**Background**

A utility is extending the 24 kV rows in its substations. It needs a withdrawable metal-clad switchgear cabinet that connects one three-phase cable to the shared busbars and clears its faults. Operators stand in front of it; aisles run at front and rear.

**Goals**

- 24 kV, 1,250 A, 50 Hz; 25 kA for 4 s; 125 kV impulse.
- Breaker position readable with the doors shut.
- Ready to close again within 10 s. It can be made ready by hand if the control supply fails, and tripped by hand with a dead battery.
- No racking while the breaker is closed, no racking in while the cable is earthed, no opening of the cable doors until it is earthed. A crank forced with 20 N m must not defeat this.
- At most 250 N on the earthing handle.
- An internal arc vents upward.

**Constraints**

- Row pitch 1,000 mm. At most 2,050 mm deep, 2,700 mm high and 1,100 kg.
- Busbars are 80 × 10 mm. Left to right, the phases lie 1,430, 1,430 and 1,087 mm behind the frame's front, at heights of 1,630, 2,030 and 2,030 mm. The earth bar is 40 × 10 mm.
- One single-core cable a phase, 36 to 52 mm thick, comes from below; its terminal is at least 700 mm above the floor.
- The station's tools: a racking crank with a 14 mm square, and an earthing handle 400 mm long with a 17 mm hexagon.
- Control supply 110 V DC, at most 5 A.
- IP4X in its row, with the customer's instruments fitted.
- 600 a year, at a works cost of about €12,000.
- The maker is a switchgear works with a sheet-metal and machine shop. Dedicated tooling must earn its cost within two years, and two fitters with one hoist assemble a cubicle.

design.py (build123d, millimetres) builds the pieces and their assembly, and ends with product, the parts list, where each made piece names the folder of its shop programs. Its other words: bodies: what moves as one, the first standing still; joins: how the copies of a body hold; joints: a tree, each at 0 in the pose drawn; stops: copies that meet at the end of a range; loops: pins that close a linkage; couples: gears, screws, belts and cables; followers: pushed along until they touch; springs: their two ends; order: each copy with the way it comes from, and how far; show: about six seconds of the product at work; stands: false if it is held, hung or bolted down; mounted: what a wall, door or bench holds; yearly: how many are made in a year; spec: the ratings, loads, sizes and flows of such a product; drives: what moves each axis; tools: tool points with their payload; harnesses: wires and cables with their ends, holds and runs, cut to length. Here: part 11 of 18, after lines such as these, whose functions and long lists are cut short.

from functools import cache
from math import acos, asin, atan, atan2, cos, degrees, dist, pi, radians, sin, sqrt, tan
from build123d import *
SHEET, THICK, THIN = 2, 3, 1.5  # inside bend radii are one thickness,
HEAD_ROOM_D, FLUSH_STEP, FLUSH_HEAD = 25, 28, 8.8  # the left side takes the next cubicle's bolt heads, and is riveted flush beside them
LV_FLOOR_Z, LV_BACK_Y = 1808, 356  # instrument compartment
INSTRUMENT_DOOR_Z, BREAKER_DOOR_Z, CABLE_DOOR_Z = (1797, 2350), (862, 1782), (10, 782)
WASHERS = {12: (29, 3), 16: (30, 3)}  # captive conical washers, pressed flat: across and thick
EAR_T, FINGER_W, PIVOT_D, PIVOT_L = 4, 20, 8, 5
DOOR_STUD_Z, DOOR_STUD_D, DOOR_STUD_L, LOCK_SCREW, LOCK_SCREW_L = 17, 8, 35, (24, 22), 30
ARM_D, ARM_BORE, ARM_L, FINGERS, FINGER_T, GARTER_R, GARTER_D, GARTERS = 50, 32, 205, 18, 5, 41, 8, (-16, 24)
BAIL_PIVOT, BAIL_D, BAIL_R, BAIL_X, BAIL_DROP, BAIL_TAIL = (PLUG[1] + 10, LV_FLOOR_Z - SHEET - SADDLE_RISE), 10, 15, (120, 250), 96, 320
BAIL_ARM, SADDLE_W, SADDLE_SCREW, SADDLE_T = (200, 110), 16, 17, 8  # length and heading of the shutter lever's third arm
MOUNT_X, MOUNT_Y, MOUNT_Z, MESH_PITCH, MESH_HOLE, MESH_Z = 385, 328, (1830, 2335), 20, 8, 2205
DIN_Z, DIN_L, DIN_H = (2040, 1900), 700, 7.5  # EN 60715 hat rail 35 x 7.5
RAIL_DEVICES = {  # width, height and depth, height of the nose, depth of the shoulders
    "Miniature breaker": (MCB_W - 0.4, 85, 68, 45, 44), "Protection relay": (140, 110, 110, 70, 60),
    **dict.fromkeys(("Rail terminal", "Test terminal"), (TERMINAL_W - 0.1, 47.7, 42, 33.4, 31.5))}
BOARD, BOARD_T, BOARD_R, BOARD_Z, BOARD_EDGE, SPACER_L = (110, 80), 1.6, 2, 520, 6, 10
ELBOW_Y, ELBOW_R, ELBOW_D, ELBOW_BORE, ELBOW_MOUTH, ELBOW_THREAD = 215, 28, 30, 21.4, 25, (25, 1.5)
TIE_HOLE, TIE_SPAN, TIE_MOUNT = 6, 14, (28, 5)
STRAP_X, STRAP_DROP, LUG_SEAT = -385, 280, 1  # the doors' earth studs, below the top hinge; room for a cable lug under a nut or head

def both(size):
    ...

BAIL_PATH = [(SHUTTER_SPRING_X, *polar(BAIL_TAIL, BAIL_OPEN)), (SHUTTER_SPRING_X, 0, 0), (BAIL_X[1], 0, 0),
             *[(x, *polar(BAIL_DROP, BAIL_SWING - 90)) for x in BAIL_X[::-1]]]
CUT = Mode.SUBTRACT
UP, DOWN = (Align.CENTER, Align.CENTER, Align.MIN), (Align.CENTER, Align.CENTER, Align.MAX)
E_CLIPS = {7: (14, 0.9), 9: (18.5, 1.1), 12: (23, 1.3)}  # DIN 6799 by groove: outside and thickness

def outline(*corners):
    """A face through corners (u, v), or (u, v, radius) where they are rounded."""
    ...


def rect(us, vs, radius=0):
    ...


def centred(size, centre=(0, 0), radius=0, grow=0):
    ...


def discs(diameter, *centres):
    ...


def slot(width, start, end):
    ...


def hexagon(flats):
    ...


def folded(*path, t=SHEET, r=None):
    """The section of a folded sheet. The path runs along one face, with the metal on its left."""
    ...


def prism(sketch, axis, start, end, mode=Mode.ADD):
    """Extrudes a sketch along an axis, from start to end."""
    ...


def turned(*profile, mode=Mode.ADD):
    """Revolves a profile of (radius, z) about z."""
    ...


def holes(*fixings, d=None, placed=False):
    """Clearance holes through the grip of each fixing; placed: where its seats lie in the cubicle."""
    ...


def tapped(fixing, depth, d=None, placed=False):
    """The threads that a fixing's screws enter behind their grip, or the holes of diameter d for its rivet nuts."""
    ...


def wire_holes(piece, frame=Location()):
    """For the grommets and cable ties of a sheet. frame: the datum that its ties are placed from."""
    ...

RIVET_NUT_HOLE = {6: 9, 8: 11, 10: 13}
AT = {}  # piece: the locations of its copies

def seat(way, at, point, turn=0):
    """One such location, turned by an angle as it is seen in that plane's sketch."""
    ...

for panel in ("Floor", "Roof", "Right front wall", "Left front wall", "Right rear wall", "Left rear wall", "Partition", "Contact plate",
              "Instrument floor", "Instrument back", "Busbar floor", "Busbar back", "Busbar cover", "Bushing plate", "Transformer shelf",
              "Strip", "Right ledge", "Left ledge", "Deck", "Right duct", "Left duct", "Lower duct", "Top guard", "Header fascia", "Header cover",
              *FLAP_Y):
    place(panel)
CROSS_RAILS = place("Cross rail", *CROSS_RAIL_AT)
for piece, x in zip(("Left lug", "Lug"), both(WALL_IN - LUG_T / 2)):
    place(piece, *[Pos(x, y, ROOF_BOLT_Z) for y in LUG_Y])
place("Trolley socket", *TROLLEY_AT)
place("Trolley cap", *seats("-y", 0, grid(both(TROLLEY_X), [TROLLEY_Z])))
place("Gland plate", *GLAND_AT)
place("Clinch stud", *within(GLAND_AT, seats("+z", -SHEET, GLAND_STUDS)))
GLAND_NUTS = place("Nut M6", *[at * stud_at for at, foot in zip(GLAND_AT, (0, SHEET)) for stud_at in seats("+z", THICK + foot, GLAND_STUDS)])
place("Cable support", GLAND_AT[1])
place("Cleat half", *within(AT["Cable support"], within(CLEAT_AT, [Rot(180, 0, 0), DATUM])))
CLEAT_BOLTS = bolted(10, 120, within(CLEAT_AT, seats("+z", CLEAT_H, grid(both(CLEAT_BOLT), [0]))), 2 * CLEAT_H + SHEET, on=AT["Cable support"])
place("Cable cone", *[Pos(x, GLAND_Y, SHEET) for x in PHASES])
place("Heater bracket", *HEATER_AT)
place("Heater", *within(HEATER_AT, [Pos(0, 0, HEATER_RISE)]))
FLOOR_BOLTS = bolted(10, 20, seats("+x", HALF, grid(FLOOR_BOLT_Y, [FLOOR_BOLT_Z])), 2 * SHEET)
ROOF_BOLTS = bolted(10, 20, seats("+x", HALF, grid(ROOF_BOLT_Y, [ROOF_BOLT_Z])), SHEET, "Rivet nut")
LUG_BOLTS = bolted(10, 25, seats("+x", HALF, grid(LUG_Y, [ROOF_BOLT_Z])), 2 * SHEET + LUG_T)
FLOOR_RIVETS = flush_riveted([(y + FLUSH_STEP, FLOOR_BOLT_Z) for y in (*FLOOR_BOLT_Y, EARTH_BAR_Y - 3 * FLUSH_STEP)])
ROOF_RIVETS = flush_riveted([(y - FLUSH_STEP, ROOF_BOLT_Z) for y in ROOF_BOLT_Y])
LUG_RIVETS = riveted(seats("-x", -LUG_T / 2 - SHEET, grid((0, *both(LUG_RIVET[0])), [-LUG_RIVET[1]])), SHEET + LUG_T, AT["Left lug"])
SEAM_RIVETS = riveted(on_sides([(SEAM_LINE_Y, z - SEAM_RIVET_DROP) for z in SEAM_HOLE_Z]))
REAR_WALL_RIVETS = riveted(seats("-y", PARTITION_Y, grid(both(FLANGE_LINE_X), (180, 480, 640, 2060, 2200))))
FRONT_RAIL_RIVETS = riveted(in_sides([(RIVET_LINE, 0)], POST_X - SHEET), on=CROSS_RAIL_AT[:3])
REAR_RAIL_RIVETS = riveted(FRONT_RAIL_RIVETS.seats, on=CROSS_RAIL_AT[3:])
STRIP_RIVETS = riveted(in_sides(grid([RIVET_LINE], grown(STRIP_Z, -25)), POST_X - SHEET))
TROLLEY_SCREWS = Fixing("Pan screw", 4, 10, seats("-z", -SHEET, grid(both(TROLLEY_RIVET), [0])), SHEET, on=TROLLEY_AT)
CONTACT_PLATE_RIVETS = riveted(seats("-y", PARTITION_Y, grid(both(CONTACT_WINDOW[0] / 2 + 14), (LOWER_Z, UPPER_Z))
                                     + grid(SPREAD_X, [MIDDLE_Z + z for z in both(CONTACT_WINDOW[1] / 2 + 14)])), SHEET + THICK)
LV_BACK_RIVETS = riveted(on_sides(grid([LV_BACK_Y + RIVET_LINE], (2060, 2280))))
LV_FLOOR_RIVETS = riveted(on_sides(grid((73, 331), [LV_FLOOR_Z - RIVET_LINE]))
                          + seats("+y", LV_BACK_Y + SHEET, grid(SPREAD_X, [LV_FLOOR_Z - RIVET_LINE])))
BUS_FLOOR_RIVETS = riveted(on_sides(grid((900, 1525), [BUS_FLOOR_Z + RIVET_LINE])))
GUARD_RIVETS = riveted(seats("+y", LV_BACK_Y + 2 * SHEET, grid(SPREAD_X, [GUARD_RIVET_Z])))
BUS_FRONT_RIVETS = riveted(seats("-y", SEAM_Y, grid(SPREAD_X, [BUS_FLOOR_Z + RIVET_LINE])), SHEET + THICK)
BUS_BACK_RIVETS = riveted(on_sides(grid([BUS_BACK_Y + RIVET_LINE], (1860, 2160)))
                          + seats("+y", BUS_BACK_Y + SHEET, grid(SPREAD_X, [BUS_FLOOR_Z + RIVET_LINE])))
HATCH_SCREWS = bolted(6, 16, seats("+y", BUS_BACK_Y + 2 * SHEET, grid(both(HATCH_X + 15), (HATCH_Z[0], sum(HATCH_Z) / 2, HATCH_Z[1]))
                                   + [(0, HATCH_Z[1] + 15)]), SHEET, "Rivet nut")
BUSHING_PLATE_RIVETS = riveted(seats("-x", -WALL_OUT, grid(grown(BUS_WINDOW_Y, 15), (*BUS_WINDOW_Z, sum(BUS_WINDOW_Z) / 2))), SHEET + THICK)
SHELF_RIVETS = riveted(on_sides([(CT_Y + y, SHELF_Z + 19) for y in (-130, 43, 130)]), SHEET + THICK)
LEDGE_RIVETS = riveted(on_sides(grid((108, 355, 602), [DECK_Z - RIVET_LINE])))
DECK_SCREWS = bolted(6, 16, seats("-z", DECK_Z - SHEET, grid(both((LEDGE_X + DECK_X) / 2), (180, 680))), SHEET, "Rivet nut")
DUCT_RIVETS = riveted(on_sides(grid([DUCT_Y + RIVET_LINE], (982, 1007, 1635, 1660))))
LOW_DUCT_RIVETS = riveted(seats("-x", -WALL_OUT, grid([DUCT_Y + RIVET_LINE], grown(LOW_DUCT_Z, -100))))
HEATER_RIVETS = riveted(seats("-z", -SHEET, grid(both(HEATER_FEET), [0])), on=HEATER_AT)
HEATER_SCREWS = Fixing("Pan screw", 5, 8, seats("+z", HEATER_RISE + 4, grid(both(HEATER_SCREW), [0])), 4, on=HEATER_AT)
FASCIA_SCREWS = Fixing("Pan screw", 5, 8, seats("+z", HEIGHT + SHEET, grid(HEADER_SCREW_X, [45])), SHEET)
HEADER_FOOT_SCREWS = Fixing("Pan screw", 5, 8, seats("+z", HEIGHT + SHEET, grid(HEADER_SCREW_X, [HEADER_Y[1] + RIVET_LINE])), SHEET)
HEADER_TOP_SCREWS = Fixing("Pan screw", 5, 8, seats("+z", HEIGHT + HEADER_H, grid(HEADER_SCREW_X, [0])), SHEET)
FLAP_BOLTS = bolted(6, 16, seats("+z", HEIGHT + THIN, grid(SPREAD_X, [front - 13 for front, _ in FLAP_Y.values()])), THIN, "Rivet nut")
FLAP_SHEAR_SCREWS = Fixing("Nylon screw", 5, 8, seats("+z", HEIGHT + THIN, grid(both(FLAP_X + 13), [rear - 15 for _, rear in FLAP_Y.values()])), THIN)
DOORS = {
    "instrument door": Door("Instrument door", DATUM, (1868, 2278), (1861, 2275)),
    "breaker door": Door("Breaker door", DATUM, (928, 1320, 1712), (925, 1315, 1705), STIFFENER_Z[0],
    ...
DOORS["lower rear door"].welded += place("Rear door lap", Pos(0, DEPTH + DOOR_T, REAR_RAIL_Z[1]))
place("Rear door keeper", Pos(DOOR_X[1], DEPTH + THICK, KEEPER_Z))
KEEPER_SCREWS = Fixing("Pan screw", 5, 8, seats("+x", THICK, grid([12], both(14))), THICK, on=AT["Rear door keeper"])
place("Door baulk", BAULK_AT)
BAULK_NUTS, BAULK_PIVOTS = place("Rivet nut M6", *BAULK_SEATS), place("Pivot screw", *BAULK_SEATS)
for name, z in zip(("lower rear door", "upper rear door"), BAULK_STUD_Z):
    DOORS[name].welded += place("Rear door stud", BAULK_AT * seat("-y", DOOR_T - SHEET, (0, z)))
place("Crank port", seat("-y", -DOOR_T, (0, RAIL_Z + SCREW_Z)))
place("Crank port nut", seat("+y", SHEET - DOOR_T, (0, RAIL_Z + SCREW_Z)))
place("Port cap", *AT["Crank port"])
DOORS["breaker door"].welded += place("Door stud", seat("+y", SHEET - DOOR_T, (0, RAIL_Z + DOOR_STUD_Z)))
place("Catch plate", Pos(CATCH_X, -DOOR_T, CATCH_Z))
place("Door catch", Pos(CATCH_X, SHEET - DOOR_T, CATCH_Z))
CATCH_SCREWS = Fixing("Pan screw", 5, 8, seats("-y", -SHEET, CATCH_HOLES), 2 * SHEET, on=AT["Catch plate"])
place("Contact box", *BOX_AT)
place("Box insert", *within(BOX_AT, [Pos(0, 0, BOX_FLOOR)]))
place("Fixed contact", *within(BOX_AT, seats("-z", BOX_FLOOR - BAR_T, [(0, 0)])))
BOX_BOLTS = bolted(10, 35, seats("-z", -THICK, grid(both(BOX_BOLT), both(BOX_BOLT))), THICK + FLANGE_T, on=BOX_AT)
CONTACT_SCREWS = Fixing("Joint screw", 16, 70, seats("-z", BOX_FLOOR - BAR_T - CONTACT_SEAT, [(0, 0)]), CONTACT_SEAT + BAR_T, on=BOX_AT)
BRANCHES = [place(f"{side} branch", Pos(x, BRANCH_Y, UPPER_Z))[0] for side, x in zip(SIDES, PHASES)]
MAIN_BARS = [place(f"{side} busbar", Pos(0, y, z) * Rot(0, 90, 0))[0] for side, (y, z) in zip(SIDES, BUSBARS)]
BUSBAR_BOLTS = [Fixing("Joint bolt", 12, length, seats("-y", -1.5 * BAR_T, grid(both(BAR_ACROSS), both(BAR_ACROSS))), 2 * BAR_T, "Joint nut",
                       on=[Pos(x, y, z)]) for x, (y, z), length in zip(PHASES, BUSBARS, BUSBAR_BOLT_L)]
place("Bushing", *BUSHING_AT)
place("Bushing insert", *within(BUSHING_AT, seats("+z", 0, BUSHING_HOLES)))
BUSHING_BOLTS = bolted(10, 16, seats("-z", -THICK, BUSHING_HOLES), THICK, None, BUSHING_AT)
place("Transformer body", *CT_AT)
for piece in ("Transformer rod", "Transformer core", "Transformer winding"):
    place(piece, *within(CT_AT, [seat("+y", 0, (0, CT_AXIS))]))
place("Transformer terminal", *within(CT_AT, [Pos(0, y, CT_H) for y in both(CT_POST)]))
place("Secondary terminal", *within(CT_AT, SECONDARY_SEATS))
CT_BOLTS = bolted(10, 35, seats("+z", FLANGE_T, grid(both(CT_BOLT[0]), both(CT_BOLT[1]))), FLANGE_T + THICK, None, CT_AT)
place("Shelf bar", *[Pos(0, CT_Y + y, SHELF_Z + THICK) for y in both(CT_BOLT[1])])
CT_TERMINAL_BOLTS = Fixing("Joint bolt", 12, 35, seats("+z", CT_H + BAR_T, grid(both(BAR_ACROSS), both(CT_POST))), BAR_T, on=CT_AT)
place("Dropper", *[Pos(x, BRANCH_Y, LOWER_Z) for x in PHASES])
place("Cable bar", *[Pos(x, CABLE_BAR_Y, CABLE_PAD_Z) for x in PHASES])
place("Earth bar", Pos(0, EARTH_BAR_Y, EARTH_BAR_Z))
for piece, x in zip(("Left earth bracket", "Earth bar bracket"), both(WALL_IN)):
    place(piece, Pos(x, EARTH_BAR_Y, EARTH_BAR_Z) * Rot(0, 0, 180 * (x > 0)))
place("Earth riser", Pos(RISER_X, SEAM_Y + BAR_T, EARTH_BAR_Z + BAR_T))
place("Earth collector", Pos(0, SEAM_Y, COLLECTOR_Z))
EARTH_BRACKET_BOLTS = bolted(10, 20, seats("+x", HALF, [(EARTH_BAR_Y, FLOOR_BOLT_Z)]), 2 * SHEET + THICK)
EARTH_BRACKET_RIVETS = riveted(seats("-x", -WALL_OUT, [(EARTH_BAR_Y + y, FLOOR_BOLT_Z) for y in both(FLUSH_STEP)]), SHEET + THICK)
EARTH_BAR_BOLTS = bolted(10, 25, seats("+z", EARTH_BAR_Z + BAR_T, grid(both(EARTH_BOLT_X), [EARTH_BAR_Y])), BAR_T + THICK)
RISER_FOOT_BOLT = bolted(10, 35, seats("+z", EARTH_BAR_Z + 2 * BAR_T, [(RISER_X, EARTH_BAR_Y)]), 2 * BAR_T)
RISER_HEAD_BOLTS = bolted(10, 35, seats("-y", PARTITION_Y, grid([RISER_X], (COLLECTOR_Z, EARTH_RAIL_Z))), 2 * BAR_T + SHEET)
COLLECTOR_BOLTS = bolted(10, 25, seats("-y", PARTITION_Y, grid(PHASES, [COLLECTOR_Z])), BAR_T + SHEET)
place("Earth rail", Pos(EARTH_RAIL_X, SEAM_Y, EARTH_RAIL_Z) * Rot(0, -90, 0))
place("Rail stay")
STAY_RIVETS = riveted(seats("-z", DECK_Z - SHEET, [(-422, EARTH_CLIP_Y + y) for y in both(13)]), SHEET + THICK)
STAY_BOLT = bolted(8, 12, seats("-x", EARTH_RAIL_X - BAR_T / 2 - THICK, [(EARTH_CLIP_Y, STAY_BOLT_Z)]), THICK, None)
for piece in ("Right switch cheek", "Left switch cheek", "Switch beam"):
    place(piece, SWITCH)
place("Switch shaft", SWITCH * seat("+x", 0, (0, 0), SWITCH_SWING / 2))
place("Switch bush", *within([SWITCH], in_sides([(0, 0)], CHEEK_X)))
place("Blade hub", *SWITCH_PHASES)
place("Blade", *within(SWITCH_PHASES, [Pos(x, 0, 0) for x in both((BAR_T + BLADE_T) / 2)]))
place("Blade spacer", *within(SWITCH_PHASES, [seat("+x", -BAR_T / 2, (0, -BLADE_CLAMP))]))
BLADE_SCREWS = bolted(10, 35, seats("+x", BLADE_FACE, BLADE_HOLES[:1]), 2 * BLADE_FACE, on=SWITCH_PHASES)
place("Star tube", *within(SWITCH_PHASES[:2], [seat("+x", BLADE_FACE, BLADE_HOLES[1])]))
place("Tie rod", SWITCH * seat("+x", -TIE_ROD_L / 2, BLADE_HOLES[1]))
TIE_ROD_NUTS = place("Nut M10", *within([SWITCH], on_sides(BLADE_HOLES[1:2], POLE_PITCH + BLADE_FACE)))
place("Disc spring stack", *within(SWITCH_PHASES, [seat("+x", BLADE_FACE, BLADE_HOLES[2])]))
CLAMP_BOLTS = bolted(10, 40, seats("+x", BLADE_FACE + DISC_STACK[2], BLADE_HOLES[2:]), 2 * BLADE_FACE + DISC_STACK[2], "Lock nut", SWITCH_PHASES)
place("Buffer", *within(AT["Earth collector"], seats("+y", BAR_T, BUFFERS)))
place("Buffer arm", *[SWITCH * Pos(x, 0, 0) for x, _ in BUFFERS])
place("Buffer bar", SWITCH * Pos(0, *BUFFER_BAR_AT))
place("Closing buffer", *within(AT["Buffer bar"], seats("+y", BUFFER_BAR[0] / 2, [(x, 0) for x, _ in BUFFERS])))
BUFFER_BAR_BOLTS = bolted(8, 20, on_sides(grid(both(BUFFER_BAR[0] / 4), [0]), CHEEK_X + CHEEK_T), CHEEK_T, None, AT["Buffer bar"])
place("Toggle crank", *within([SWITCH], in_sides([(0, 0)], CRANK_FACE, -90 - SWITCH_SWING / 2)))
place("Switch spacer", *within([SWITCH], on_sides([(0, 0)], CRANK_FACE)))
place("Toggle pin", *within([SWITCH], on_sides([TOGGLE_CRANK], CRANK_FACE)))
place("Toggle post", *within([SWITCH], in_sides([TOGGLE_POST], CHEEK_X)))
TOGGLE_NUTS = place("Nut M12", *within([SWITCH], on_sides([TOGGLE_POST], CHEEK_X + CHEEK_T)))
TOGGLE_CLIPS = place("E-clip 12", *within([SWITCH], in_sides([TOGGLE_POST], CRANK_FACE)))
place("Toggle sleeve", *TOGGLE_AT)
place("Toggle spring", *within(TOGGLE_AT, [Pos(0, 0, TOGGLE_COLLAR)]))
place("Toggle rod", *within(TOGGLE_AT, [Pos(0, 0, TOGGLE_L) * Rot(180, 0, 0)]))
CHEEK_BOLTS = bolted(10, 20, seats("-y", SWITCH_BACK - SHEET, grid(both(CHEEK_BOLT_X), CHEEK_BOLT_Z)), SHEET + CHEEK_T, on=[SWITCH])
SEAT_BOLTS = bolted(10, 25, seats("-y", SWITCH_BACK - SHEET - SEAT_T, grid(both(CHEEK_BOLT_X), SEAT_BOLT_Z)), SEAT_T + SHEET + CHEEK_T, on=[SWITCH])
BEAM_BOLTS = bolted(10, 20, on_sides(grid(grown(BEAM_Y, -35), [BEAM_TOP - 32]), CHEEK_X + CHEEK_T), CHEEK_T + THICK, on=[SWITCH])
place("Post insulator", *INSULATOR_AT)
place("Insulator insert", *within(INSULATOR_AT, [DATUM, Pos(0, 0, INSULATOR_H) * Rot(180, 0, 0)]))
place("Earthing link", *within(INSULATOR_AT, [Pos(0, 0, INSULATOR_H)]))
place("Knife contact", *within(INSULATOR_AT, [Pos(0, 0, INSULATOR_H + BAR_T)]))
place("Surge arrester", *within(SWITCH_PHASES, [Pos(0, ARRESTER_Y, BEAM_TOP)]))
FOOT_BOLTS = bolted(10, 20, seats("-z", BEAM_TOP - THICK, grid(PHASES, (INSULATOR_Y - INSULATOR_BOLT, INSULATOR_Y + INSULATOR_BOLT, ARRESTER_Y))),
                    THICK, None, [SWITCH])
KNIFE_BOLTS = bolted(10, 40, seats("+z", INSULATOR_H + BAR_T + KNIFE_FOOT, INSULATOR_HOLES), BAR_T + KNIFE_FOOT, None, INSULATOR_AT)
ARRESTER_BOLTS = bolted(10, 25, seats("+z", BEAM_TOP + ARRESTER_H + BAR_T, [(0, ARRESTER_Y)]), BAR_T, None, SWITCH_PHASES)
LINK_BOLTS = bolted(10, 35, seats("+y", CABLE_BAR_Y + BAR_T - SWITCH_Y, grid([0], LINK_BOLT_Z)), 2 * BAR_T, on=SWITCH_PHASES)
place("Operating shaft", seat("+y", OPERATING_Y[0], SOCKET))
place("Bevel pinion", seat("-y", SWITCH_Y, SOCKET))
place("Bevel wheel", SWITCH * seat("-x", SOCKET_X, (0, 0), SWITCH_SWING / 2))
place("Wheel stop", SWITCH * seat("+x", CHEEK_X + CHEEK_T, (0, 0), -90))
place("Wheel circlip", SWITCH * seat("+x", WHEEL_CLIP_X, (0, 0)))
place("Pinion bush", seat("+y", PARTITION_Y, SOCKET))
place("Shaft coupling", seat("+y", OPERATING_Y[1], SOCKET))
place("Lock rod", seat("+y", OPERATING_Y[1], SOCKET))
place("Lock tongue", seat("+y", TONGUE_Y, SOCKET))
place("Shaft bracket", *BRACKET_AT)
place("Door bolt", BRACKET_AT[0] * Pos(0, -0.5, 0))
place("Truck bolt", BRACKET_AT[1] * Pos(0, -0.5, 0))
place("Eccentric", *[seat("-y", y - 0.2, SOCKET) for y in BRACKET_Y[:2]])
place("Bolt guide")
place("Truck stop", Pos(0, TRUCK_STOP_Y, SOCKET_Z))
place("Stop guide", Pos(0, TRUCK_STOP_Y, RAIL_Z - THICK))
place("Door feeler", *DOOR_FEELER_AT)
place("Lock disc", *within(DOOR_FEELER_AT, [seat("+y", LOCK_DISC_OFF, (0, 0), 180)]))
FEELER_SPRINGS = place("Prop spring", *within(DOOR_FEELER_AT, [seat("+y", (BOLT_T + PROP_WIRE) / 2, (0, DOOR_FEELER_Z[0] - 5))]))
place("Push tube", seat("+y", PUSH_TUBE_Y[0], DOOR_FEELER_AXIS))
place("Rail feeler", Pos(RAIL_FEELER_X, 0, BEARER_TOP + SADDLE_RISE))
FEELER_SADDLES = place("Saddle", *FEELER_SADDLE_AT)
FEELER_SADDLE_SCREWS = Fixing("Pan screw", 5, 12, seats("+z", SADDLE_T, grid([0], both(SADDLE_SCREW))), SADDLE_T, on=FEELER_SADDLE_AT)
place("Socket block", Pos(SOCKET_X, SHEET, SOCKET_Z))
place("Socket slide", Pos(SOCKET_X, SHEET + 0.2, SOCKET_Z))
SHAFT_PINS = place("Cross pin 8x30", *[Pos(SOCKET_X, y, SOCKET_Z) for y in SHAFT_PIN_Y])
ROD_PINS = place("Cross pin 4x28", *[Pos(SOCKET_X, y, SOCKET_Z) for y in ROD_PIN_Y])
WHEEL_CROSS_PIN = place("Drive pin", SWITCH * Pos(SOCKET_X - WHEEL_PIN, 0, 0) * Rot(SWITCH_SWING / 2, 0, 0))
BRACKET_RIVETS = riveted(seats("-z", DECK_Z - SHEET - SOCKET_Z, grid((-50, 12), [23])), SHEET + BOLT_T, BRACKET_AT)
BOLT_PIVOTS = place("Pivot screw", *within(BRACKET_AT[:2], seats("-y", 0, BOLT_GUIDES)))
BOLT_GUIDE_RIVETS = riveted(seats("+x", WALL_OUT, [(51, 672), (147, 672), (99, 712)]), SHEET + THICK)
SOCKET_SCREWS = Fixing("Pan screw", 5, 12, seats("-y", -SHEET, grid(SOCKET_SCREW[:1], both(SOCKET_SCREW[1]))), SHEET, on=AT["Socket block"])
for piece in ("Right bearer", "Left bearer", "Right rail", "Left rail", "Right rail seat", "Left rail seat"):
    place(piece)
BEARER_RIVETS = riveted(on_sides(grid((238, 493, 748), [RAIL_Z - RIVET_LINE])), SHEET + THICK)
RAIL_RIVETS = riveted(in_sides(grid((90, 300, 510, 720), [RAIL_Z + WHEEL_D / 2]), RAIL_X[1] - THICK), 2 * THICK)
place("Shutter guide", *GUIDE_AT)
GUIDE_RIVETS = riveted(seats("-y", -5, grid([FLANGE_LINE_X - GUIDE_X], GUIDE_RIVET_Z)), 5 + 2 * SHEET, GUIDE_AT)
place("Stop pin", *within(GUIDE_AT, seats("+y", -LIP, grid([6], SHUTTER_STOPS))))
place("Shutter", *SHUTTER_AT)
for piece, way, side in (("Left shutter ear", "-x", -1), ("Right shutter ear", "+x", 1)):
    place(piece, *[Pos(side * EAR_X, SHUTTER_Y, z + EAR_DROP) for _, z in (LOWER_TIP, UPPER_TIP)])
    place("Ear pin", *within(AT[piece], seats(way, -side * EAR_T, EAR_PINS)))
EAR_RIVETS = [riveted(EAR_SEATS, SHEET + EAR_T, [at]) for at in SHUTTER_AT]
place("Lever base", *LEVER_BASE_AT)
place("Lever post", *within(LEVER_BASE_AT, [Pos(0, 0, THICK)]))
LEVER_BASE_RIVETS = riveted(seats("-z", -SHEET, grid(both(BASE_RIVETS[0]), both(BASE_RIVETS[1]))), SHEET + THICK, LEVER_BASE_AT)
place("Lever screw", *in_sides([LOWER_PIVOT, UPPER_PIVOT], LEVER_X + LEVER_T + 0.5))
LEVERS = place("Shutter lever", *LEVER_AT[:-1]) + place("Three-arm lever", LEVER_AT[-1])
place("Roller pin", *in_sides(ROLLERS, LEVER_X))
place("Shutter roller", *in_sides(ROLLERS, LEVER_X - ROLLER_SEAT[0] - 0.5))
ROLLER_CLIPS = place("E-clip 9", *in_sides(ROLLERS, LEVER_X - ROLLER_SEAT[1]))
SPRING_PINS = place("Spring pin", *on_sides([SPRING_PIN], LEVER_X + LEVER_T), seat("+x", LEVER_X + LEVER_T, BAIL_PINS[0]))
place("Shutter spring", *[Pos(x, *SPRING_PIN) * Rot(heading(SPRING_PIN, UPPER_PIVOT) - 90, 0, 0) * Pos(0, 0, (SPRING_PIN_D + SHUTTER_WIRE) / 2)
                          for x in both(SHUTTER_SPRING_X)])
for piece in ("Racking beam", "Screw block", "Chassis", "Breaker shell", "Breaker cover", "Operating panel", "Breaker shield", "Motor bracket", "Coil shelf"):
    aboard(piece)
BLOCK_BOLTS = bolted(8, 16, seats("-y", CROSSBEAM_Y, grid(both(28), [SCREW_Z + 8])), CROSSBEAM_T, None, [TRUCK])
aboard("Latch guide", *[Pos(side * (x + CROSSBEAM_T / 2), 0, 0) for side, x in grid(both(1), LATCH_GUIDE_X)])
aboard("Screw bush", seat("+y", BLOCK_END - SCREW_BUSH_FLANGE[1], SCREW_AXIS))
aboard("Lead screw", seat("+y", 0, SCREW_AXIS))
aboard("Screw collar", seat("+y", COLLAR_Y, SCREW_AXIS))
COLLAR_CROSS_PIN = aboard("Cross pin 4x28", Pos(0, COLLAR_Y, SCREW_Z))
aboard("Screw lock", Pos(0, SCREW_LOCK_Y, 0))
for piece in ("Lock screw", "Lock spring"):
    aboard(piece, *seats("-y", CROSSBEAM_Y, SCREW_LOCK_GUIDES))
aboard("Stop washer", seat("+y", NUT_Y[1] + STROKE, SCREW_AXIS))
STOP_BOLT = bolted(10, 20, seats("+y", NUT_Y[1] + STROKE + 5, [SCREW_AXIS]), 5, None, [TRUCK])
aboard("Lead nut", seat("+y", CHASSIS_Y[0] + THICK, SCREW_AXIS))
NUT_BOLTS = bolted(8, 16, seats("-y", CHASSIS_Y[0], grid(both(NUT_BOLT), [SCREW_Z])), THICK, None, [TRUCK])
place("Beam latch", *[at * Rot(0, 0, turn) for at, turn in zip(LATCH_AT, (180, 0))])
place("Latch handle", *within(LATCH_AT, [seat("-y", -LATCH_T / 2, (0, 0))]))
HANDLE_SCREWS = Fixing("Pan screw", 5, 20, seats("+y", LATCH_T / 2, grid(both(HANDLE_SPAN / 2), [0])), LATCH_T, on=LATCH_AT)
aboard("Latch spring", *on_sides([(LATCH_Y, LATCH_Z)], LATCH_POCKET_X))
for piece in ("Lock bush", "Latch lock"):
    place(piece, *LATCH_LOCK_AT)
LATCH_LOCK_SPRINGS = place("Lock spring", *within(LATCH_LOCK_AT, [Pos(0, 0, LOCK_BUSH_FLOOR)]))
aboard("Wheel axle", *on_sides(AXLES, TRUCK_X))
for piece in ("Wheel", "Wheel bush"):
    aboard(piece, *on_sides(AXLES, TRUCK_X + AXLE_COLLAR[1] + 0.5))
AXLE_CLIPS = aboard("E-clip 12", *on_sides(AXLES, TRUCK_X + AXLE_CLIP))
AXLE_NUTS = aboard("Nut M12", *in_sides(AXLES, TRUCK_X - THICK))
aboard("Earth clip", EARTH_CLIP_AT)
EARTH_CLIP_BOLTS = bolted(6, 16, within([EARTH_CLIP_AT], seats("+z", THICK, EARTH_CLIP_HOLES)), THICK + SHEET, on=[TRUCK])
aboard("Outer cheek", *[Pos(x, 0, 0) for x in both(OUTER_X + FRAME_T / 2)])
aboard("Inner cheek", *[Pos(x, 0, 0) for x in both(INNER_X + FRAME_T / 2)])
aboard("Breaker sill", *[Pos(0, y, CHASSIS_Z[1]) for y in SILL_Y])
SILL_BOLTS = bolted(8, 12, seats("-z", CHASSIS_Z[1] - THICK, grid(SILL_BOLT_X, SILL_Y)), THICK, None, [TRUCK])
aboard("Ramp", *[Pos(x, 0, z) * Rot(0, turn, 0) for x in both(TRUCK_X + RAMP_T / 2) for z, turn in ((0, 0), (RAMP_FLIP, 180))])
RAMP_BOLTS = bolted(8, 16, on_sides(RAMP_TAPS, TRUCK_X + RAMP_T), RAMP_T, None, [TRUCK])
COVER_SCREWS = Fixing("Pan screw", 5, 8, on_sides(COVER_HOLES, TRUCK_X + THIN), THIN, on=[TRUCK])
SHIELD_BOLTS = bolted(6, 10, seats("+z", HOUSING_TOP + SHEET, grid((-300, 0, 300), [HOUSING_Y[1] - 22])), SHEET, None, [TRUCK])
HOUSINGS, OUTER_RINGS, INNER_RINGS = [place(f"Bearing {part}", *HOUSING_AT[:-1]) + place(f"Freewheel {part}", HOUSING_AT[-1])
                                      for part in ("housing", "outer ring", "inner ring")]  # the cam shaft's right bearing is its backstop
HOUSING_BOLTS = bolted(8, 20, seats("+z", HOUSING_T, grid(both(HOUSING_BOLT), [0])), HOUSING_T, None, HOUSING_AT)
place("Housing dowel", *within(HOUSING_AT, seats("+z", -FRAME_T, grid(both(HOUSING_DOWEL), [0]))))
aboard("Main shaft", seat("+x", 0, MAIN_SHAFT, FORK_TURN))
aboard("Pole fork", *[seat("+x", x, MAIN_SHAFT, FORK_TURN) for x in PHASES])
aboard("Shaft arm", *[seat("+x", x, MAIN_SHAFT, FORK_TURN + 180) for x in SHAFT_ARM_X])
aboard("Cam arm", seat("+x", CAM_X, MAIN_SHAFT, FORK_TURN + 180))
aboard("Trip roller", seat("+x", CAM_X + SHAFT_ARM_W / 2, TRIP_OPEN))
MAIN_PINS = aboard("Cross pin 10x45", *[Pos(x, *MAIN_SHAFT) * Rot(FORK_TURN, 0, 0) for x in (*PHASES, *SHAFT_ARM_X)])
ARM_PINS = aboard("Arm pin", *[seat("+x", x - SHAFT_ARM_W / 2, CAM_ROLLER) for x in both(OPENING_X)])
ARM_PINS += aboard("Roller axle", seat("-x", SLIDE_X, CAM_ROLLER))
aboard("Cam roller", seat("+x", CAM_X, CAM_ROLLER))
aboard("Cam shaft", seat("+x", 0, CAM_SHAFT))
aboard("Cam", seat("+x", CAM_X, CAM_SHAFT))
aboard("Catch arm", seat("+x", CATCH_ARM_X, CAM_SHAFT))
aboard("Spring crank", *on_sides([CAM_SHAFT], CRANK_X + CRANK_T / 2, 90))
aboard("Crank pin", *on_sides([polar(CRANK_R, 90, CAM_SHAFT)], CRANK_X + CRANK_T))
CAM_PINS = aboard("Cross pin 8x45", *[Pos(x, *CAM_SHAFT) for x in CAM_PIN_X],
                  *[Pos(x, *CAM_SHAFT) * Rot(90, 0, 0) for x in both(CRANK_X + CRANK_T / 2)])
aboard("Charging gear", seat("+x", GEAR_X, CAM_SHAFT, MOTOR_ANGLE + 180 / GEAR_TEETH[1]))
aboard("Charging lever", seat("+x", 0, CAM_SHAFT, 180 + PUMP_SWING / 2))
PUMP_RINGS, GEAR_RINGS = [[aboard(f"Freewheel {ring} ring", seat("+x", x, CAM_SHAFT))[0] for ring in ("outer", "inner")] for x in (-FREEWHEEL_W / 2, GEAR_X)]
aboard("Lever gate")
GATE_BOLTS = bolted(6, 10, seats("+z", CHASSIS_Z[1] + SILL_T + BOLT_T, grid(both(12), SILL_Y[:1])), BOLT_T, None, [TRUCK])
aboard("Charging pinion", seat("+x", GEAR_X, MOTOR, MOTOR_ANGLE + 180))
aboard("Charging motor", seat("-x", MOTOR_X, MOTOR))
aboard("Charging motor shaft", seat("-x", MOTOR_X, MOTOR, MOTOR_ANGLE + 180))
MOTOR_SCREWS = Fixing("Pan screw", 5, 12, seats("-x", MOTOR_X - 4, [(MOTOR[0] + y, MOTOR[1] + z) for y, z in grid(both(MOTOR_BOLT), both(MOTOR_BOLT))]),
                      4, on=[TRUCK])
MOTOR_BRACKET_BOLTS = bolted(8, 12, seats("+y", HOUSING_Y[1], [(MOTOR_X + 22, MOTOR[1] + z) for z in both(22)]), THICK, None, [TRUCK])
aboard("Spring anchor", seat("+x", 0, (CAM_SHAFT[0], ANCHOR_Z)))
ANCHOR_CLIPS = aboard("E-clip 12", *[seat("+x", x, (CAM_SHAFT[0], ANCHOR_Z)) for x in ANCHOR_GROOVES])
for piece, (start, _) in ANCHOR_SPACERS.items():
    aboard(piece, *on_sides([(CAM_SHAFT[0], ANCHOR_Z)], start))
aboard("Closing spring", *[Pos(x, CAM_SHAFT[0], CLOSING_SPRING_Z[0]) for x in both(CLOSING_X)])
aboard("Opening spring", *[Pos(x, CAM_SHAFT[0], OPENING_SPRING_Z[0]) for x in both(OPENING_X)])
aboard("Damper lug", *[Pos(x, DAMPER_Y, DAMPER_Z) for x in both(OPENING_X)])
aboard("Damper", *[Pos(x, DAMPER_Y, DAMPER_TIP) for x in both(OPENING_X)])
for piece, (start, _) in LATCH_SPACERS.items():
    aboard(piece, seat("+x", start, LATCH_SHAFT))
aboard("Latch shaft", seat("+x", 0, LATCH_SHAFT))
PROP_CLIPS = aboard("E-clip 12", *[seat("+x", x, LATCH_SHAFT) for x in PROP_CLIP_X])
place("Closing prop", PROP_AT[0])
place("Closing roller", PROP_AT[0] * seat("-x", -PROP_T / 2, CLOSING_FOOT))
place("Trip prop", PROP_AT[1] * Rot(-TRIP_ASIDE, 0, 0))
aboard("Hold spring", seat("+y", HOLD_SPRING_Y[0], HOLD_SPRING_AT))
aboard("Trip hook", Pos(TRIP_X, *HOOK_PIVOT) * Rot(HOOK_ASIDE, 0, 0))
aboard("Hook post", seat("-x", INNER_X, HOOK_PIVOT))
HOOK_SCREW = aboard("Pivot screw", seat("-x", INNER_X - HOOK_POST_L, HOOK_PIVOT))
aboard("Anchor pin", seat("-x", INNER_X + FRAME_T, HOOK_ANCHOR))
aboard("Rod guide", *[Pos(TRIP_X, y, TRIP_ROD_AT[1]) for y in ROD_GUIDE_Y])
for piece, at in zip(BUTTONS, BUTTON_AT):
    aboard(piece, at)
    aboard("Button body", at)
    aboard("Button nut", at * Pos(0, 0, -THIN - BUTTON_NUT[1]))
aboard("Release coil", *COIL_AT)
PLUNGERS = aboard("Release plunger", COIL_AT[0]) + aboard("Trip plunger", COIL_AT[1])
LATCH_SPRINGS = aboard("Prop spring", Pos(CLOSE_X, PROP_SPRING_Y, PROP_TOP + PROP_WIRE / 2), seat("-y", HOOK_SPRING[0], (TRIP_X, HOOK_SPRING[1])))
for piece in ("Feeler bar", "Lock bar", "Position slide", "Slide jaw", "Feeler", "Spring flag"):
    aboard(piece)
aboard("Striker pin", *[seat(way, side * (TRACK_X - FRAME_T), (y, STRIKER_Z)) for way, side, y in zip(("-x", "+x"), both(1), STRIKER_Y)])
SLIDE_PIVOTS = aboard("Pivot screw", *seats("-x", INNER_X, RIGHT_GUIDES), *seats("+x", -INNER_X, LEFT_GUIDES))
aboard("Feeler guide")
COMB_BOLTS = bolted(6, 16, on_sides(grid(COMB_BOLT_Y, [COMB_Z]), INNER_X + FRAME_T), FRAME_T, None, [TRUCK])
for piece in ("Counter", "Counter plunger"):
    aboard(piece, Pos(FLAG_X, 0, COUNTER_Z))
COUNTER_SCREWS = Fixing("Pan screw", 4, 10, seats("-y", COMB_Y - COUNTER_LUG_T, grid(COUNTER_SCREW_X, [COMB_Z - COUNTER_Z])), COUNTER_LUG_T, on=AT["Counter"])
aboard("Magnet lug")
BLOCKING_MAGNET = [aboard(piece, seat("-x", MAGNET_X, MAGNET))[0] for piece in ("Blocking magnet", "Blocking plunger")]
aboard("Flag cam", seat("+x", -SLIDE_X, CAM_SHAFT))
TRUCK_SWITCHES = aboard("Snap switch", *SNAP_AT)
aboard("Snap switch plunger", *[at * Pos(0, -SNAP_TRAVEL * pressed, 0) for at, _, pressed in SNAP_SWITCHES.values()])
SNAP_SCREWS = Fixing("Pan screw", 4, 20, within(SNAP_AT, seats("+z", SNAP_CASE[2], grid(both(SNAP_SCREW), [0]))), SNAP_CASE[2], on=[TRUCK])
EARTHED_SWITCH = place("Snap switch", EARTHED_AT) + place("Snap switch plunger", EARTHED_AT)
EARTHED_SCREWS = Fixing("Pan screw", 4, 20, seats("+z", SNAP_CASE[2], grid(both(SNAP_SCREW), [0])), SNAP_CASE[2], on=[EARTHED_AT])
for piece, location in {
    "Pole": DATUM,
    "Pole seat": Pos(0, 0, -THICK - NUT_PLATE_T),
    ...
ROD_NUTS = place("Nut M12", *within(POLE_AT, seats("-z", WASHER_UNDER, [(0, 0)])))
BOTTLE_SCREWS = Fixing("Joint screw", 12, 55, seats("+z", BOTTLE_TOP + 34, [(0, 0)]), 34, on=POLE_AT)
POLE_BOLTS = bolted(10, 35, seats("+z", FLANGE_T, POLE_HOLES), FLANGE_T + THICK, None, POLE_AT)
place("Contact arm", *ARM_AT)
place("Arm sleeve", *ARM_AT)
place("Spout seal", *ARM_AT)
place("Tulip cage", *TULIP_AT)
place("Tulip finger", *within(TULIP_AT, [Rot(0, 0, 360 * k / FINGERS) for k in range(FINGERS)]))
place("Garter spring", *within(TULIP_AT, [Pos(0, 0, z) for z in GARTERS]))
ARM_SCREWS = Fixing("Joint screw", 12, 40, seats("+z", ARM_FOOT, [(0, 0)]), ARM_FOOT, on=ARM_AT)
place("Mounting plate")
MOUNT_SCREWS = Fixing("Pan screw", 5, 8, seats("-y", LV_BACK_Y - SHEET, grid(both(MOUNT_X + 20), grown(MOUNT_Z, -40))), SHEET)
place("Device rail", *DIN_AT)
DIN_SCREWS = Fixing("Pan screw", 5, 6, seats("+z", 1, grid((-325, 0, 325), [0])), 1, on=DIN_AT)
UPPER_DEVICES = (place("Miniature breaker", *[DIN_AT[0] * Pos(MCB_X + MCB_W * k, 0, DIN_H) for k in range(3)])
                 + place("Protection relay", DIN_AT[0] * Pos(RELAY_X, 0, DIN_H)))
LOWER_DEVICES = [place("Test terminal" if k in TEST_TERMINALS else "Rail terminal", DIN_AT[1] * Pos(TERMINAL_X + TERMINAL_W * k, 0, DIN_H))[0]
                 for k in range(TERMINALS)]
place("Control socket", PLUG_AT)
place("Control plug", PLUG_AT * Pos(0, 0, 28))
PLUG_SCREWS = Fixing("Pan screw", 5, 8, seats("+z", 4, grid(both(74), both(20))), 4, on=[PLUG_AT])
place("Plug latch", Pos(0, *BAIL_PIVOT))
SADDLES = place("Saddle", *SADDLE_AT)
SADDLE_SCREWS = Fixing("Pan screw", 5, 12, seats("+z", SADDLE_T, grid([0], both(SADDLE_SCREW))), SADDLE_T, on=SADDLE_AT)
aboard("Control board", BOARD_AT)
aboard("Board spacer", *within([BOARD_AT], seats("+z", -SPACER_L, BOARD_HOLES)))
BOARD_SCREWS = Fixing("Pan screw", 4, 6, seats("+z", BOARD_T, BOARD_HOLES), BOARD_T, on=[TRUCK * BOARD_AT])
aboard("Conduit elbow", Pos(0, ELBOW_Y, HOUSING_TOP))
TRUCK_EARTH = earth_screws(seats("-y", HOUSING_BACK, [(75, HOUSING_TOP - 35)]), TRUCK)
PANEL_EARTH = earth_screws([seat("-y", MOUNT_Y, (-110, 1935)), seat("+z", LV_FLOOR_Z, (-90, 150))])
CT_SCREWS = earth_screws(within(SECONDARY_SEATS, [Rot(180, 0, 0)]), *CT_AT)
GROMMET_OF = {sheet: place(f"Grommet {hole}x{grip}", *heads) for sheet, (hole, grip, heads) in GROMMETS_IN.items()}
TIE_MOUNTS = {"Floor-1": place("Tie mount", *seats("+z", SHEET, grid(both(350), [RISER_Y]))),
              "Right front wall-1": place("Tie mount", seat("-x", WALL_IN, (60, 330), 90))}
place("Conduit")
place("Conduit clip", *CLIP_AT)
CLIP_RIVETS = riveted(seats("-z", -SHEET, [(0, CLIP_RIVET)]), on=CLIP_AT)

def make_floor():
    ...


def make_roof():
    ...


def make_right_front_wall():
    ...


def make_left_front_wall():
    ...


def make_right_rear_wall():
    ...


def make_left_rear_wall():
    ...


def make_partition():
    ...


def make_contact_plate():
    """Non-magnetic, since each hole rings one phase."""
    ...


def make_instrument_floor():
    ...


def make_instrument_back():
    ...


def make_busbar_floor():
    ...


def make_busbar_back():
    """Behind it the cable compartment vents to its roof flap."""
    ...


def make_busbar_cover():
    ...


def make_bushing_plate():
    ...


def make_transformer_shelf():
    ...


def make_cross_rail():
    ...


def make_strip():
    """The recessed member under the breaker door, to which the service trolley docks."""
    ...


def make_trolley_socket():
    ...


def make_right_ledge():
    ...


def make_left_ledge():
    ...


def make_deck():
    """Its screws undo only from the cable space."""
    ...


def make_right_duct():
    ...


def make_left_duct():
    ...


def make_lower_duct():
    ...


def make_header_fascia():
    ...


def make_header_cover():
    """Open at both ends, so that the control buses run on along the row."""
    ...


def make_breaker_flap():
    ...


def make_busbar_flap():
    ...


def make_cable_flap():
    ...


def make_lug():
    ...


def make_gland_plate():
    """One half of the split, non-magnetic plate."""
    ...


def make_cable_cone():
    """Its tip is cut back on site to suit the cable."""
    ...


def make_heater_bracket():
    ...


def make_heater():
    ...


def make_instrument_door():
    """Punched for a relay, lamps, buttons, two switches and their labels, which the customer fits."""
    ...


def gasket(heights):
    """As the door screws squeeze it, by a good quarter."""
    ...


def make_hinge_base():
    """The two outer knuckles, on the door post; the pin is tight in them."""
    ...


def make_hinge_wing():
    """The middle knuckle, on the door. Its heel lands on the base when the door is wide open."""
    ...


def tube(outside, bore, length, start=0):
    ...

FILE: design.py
def make_garter_spring():
    """Stretched from 56 inside to 74, it pulls with 118 N and presses each finger on with 41 N."""
    with BuildPart() as spring:
        Torus(GARTER_R, GARTER_D / 2)
    return spring.part


# ================================================================ instrument compartment
def make_mounting_plate():
    """A hat section, perforated above the rails for further devices."""
    edge, web, back = MOUNT_X + 35, MOUNT_X - SHEET, MOUNT_Y + SHEET
    with BuildPart() as plate:
        prism(folded((edge, LV_BACK_Y), (web, LV_BACK_Y), (web, back), (-web, back), (-web, LV_BACK_Y), (-edge, LV_BACK_Y)), "z", *MOUNT_Z)
        holes(MOUNT_SCREWS)
        tapped(DIN_SCREWS, SHEET, placed=True)
        tapped(PANEL_EARTH, SHEET)
        wire_holes("Mounting plate")
        with Locations(seat("-y", back, (0, MESH_Z))):
            with GridLocations(MESH_PITCH, MESH_PITCH, 35, 11):
                Box(MESH_HOLE, MESH_HOLE, SHEET, align=UP, mode=CUT)
    return plate.part


def make_device_rail():
    with BuildPart() as rail:
        prism(folded((-17.5, DIN_H - 1), (-13.5, DIN_H - 1), (-13.5, 0), (13.5, 0), (13.5, DIN_H - 1), (17.5, DIN_H - 1), t=1), "x", *both(DIN_L / 2))
        with BuildSketch():
            with GridLocations(25, 0, 27, 1):
                SlotOverall(15, 5.3)
        extrude(amount=1, mode=CUT)
    return rail.part


def rail_device(kind):
    """A case with a DIN foot, whose floor lies on the rail's lips at z = 0, and a terminal mouth above and below."""
    width, height, depth, nose, shoulder = RAIL_DEVICES[kind]
    with BuildPart() as case:
        prism(centred((width, height)), "z", -5.5, shoulder)
        prism(centred((width, nose)), "z", 0, depth)
        prism(centred((width, 32)), "z", -5.5, 0, CUT)
        prism(centred((width, 35.2)), "z", -1.2, 0, CUT)
        with Locations(*[(0, y, shoulder / 2) for y in both(height / 2)]):
            Box(width - 3, 16, 8, mode=CUT)
    return case.part


def make_control_socket():
    with BuildPart() as socket:
        prism(centred((162, 58), radius=5), "z", 0, PLUG_SCREWS.grip)
        prism(centred((132, 56), radius=6), "z", 0, 28)
        prism(centred((120, 44), radius=3), "z", 12, 28, CUT)
        holes(PLUG_SCREWS)
    return socket.part


def make_control_plug():
    with BuildPart() as plug:
        prism(outline((-66, 0), (66, 0), (66, 45, 8), (30, 66, 8), (-66, 66, 6)), "y", *both(28))
        prism(centred((120, 44), radius=3), "z", -15, 0)
        prism(discs(38, (0, 38)), "x", -90, -66)  # gland of the conduit
    return plug.part


def make_plug_latch():
    """A bail whose tail rests on a shutter lever's pin. As the truck leaves test it swings under the plug, plumb below its pivot."""
    with BuildPart() as bail:
        with BuildLine() as way:
            FilletPolyline(*BAIL_PATH, radius=BAIL_R)
        sweep(Plane(BAIL_PATH[0], z_dir=Vector(BAIL_PATH[1]) - Vector(BAIL_PATH[0])) * discs(BAIL_D), way.wire())
    return bail.part


def make_saddle():
    axis = LV_FLOOR_Z - SHEET - BAIL_PIVOT[1]
    with BuildPart() as saddle:
        prism(rect(both(SADDLE_SCREW + 7), (0, SADDLE_T)), "x", *both(SADDLE_W / 2))
        prism(outline((-10, 0), (10, 0), (10, axis + 10, 7), (-10, axis + 10, 7)), "x", *both(SADDLE_W / 2))
        prism(slot(BAIL_D + 0.2, (0, 0), (0, axis)), "x", *both(SADDLE_W / 2), CUT)
        holes(SADDLE_SCREWS)
    return saddle.part


# ================================================================ control board, and what holds the wires
def make_control_board():
    with BuildPart() as board:
        prism(centred(BOARD, radius=BOARD_R), "z", 0, BOARD_T)
        holes(BOARD_SCREWS, d=4.3)
    return board.part


def make_board_spacer():
    with BuildPart() as spacer:
        prism(hexagon(7), "z", 0, SPACER_L)
        prism(discs(4), "z", SPACER_L - 7, SPACER_L, CUT)
        shank(4, THICK)
    return spacer.part


def make_conduit_elbow():
    rise = ELBOW_R + 6
    with BuildPart() as elbow:
        with BuildLine(Plane.XZ) as way:
            FilletPolyline((0, 0), (0, rise), (-ELBOW_R - ELBOW_MOUTH, rise), radius=ELBOW_R)
        sweep(discs(ELBOW_D) - discs(ELBOW_BORE), way.wire())
        prism(hexagon(ELBOW_D + 2), "z", 0, 5)
        prism(discs(ELBOW_THREAD[0]), "z", -8, 0)
        prism(discs(ELBOW_BORE), "z", -8, 5, CUT)
    return elbow.part


def make_grommet(hole, sheet):
    """A snap bush; the barbs of its four fingers catch behind the sheet."""
    r, tip = hole / 2, -sheet - 4
    with BuildPart() as grommet:
        turned((r - 1.2, tip), (r - 0.4, tip), (r + 0.5, -sheet - 0.5), (r + 0.5, -sheet - 0.1), (r, -sheet - 0.1), (r, 0), (r + 2, 0), (r + 2, 1.5),
               (r + 1.5, 2), (r - 0.4, 2), (r - 1.2, 1.2))
        for size in ((2 * hole, r / 2), (r / 2, 2 * hole)):
            prism(centred(size), "z", tip, 0, CUT)
    return grommet.part


def make_tie_mount():
    side, height = TIE_MOUNT
    with BuildPart() as mount:
        prism(centred((side, side), radius=3), "z", 0, 1.5)
        prism(centred((12, 8), radius=1), "z", 0, height)
        prism(rect(both(3), (1.5, height - 1.3)), "y", *both(side / 2), CUT)
    return mount.part


def make_earth_stud():
    with BuildPart() as weld_stud:
        turned((0, 0), (7, 0), (7, LUG_SEAT), (3, LUG_SEAT), (3, 11.4), (2.4, 12), (0, 12))
    return weld_stud.part


# ================================================================ standard parts
FLANGE_HEADS = {5: (8, 5.4, 11.8), 6: (10, 6.6, 14.2), 8: (13, 8.1, 18), 10: (15, 9.2, 22.3), 12: (16, 11.5, 26.6)}  # flats, height, flange


def flange_head(d, height):
    flats, _, flange = FLANGE_HEADS[d]
    prism(hexagon(flats), "z", 0, height)
    turned((0, 0), (flange / 2, 0), (flange / 2, 0.15 * d), (flats / 2 - 0.2, 0.32 * d), (0, 0.32 * d))


def shank(d, length):
    turned((0, 0), (d / 2, 0), (d / 2, 0.6 - length), (d / 2 - 0.6, -length), (0, -length))


def make_bolt(d, length):
    with BuildPart() as bolt:
        flange_head(d, FLANGE_HEADS[d][1])
        shank(d, length)
    return bolt.part


def make_nut(d):
    with BuildPart() as nut:
        flange_head(d, d)
        Hole(d / 2)
    return nut.part


def with_washer(fastener, d):
    """Stands a screw or nut on its captive conical washer."""
    outside, thickness = WASHERS[d]
    with BuildPart() as combined:
        add(tube(outside, d, thickness))
        add(Pos(0, 0, thickness) * fastener)
    return combined.part


def make_cap_screw(d, length):
    with BuildPart() as screw:
        Cylinder(0.75 * d, d, align=UP)
        prism(hexagon(d - 2), "z", d / 2, d, CUT)
        shank(d, length)
    return screw.part

def make_pan_screw(d, length):
    head, height, crown = {4: (8, 3.1, 6.4), 5: (9.5, 3.7, 8)}[d]  # ISO 7045
    with BuildPart() as screw:
        Cylinder(head / 2, height, align=UP)
        with Locations((0, 0, height - crown)):
            Sphere(crown, mode=Mode.INTERSECT)
        for size in ((0.9 * d, 0.2 * d), (0.2 * d, 0.9 * d)):
            prism(centred(size), "z", height / 2, height, CUT)
        shank(d, length)
    return screw.part


def make_shoulder_screw(d, length, shoulder_d, shoulder_l, head_d):
    """The shoulder stands on z = 0."""
    top = shoulder_l + d / 2
    with BuildPart() as screw:
        turned((0, 0), (shoulder_d / 2, 0), (shoulder_d / 2, shoulder_l), (head_d / 2, shoulder_l), (head_d / 2, top - 0.6), (head_d / 2 - 0.6, top),
               (0, top))
        prism(centred((head_d, d / 4)), "z", top - d / 4, top, CUT)
        shank(d, length)
    return screw.part


def make_lock_screw():
    """ISO 7379; the shoulder stands on z = 0."""
    top = LOCK_SCREW_L + 5.5
    with BuildPart() as screw:
        turned((0, 0), (PIVOT_D / 2, 0), (PIVOT_D / 2, LOCK_SCREW_L), (6.5, LOCK_SCREW_L), (6.5, top, 0.5), (0, top))
        prism(hexagon(4), "z", top - 3.3, top, CUT)
        shank(6, 11)
    return screw.part


def make_blind_rivet(grip):
    """As set, with the mandrel's stump in it."""
    with BuildPart() as rivet:
        turned((0, 1.9), (3, 1.9), (6.7, 0.8), (6.7, 0), (3.2, 0), (3.2, -grip), (4.6, -grip), (4.6, -grip - 3), (3, -grip - 6), (0, -grip - 6))
    return rivet.part


def make_flush_rivet():
    """Countersunk; as set."""
    r, grip = FLUSH_HEAD / 2, 2 * SHEET
    with BuildPart() as rivet:
        turned((0, 0), (r, 0), (3.2, 3.2 - r), (3.2, -grip), (4.6, -grip), (4.6, -grip - 3), (3, -grip - 6), (0, -grip - 6))
    return rivet.part


def make_rivet_nut(d):
    """As set, flush in 2 mm sheet."""
    r = RIVET_NUT_HOLE[d] / 2
    with BuildPart() as nut:
        turned((d / 2, 0), (r, 0), (r, -SHEET), (r + 1.7, -SHEET), (r + 1.7, -SHEET - 1.5), (r, -SHEET - 2), (r, -d - 5), (d / 2, -d - 5))
    return nut.part


def make_pin(d, length, start=0):
    with BuildPart() as pin:
        prism(discs(d), "z", start, start + length)
        chamfer(pin.edges().filter_by(GeomType.CIRCLE), 0.4)
    return pin.part


def make_cross_pin(d, length):
    return make_pin(d, length, -length / 2)


def make_e_clip(groove):
    outside, thickness = E_CLIPS[groove]
    with BuildPart() as clip:
        add(tube(outside, groove, thickness))
        prism(rect((0, outside), both(0.42 * groove)), "z", 0, thickness, CUT)
    return clip.part


def clip_span(groove, z):
    return z - 0.025, z + E_CLIPS[groove][1] + 0.025


def clip_groove(groove, z):
    low, high = clip_span(groove, z)
    add(tube(E_CLIPS[groove][0], groove, high - low, low), mode=CUT)


# ================================================================ assembly
def copies(piece, shape):
    return [location * shape for location in AT[piece]]


if __name__ == "__main__":
    assembly = Compound(children=[
        *copies("Floor", make_floor()),  # Floor
        *copies("Roof", make_roof()),  # Roof
        *copies("Right front wall", make_right_front_wall()),  # Right front wall
        *copies("Left front wall", make_left_front_wall()),  # Left front wall
        *copies("Right rear wall", make_right_rear_wall()),  # Right rear wall
        *copies("Left rear wall", make_left_rear_wall()),  # Left rear wall
        *copies("Partition", make_partition()),  # Partition
        *copies("Contact plate", make_contact_plate()),  # Contact plate
        *copies("Instrument floor", make_instrument_floor()),  # Instrument floor
        *copies("Instrument back", make_instrument_back()),  # Instrument back
        *copies("Busbar floor", make_busbar_floor()),  # Busbar floor
        *copies("Busbar back", make_busbar_back()),  # Busbar back
        *copies("Busbar cover", make_busbar_cover()),  # Busbar cover
        *copies("Bushing plate", make_bushing_plate()),  # Bushing plate
        *copies("Transformer shelf", make_transformer_shelf()),  # Transformer shelf
        *copies("Strip", make_strip()),  # Strip
        *copies("Right ledge", make_right_ledge()),  # Right ledge
        *copies("Left ledge", make_left_ledge()),  # Left ledge
        *copies("Deck", make_deck()),  # Deck
        *copies("Right duct", make_right_duct()),  # Right duct
        *copies("Left duct", make_left_duct()),  # Left duct
        *copies("Lower duct", make_lower_duct()),  # Lower duct
        *copies("Header fascia", make_header_fascia()),  # Header fascia
        *copies("Header cover", make_header_cover()),  # Header cover
        *copies("Breaker flap", make_breaker_flap()),  # Breaker flap
        *copies("Busbar flap", make_busbar_flap()),  # Busbar flap
        *copies("Cable flap", make_cable_flap()),  # Cable flap
        *copies("Cross rail", make_cross_rail()),  # Cross rail
        *copies("Lug", make_lug()),  # Lug
        *copies("Trolley socket", make_trolley_socket()),  # Trolley socket
        *copies("Gland plate", make_gland_plate()),  # Gland plate
        *copies("Clinch stud", make_pin(6, 16)),  # Clinch stud
        *copies("Nut M6", make_nut(6)),  # Nut M6
        *copies("Cable cone", make_cable_cone()),  # Cable cone
        *copies("Heater bracket", make_heater_bracket()),  # Heater bracket
        *copies("Heater", make_heater()),  # Heater
        *copies("Bolt M10x20", make_bolt(10, 20)),  # Bolt M10x20
        *copies("Nut M10", make_nut(10)),  # Nut M10
        *copies("Rivet nut M10", make_rivet_nut(10)),  # Rivet nut M10
        *copies("Bolt M10x25", make_bolt(10, 25)),  # Bolt M10x25
        *copies("Blind rivet grip 4", make_blind_rivet(4)),  # Blind rivet grip 4
        *copies("Pan screw M4x10", make_pan_screw(4, 10)),  # Pan screw M4x10
        *copies("Blind rivet grip 5", make_blind_rivet(5)),  # Blind rivet grip 5
        *copies("Bolt M6x16", make_bolt(6, 16)),  # Bolt M6x16
        *copies("Rivet nut M6", make_rivet_nut(6)),  # Rivet nut M6
        *copies("Bolt M8x16", make_bolt(8, 16)),  # Bolt M8x16
        *copies("Pan screw M5x8", make_pan_screw(5, 8)),  # Pan screw M5x8
        *copies("Nylon screw M5x8", make_pan_screw(5, 8)),  # Nylon screw M5x8
        *copies("Instrument door", make_instrument_door()),  # Instrument door
        *copies("Instrument door gasket", gasket(INSTRUMENT_DOOR_Z)),  # Instrument door gasket
        *copies("Hinge base", make_hinge_base()),  # Hinge base
        *copies("Hinge wing", make_hinge_wing()),  # Hinge wing
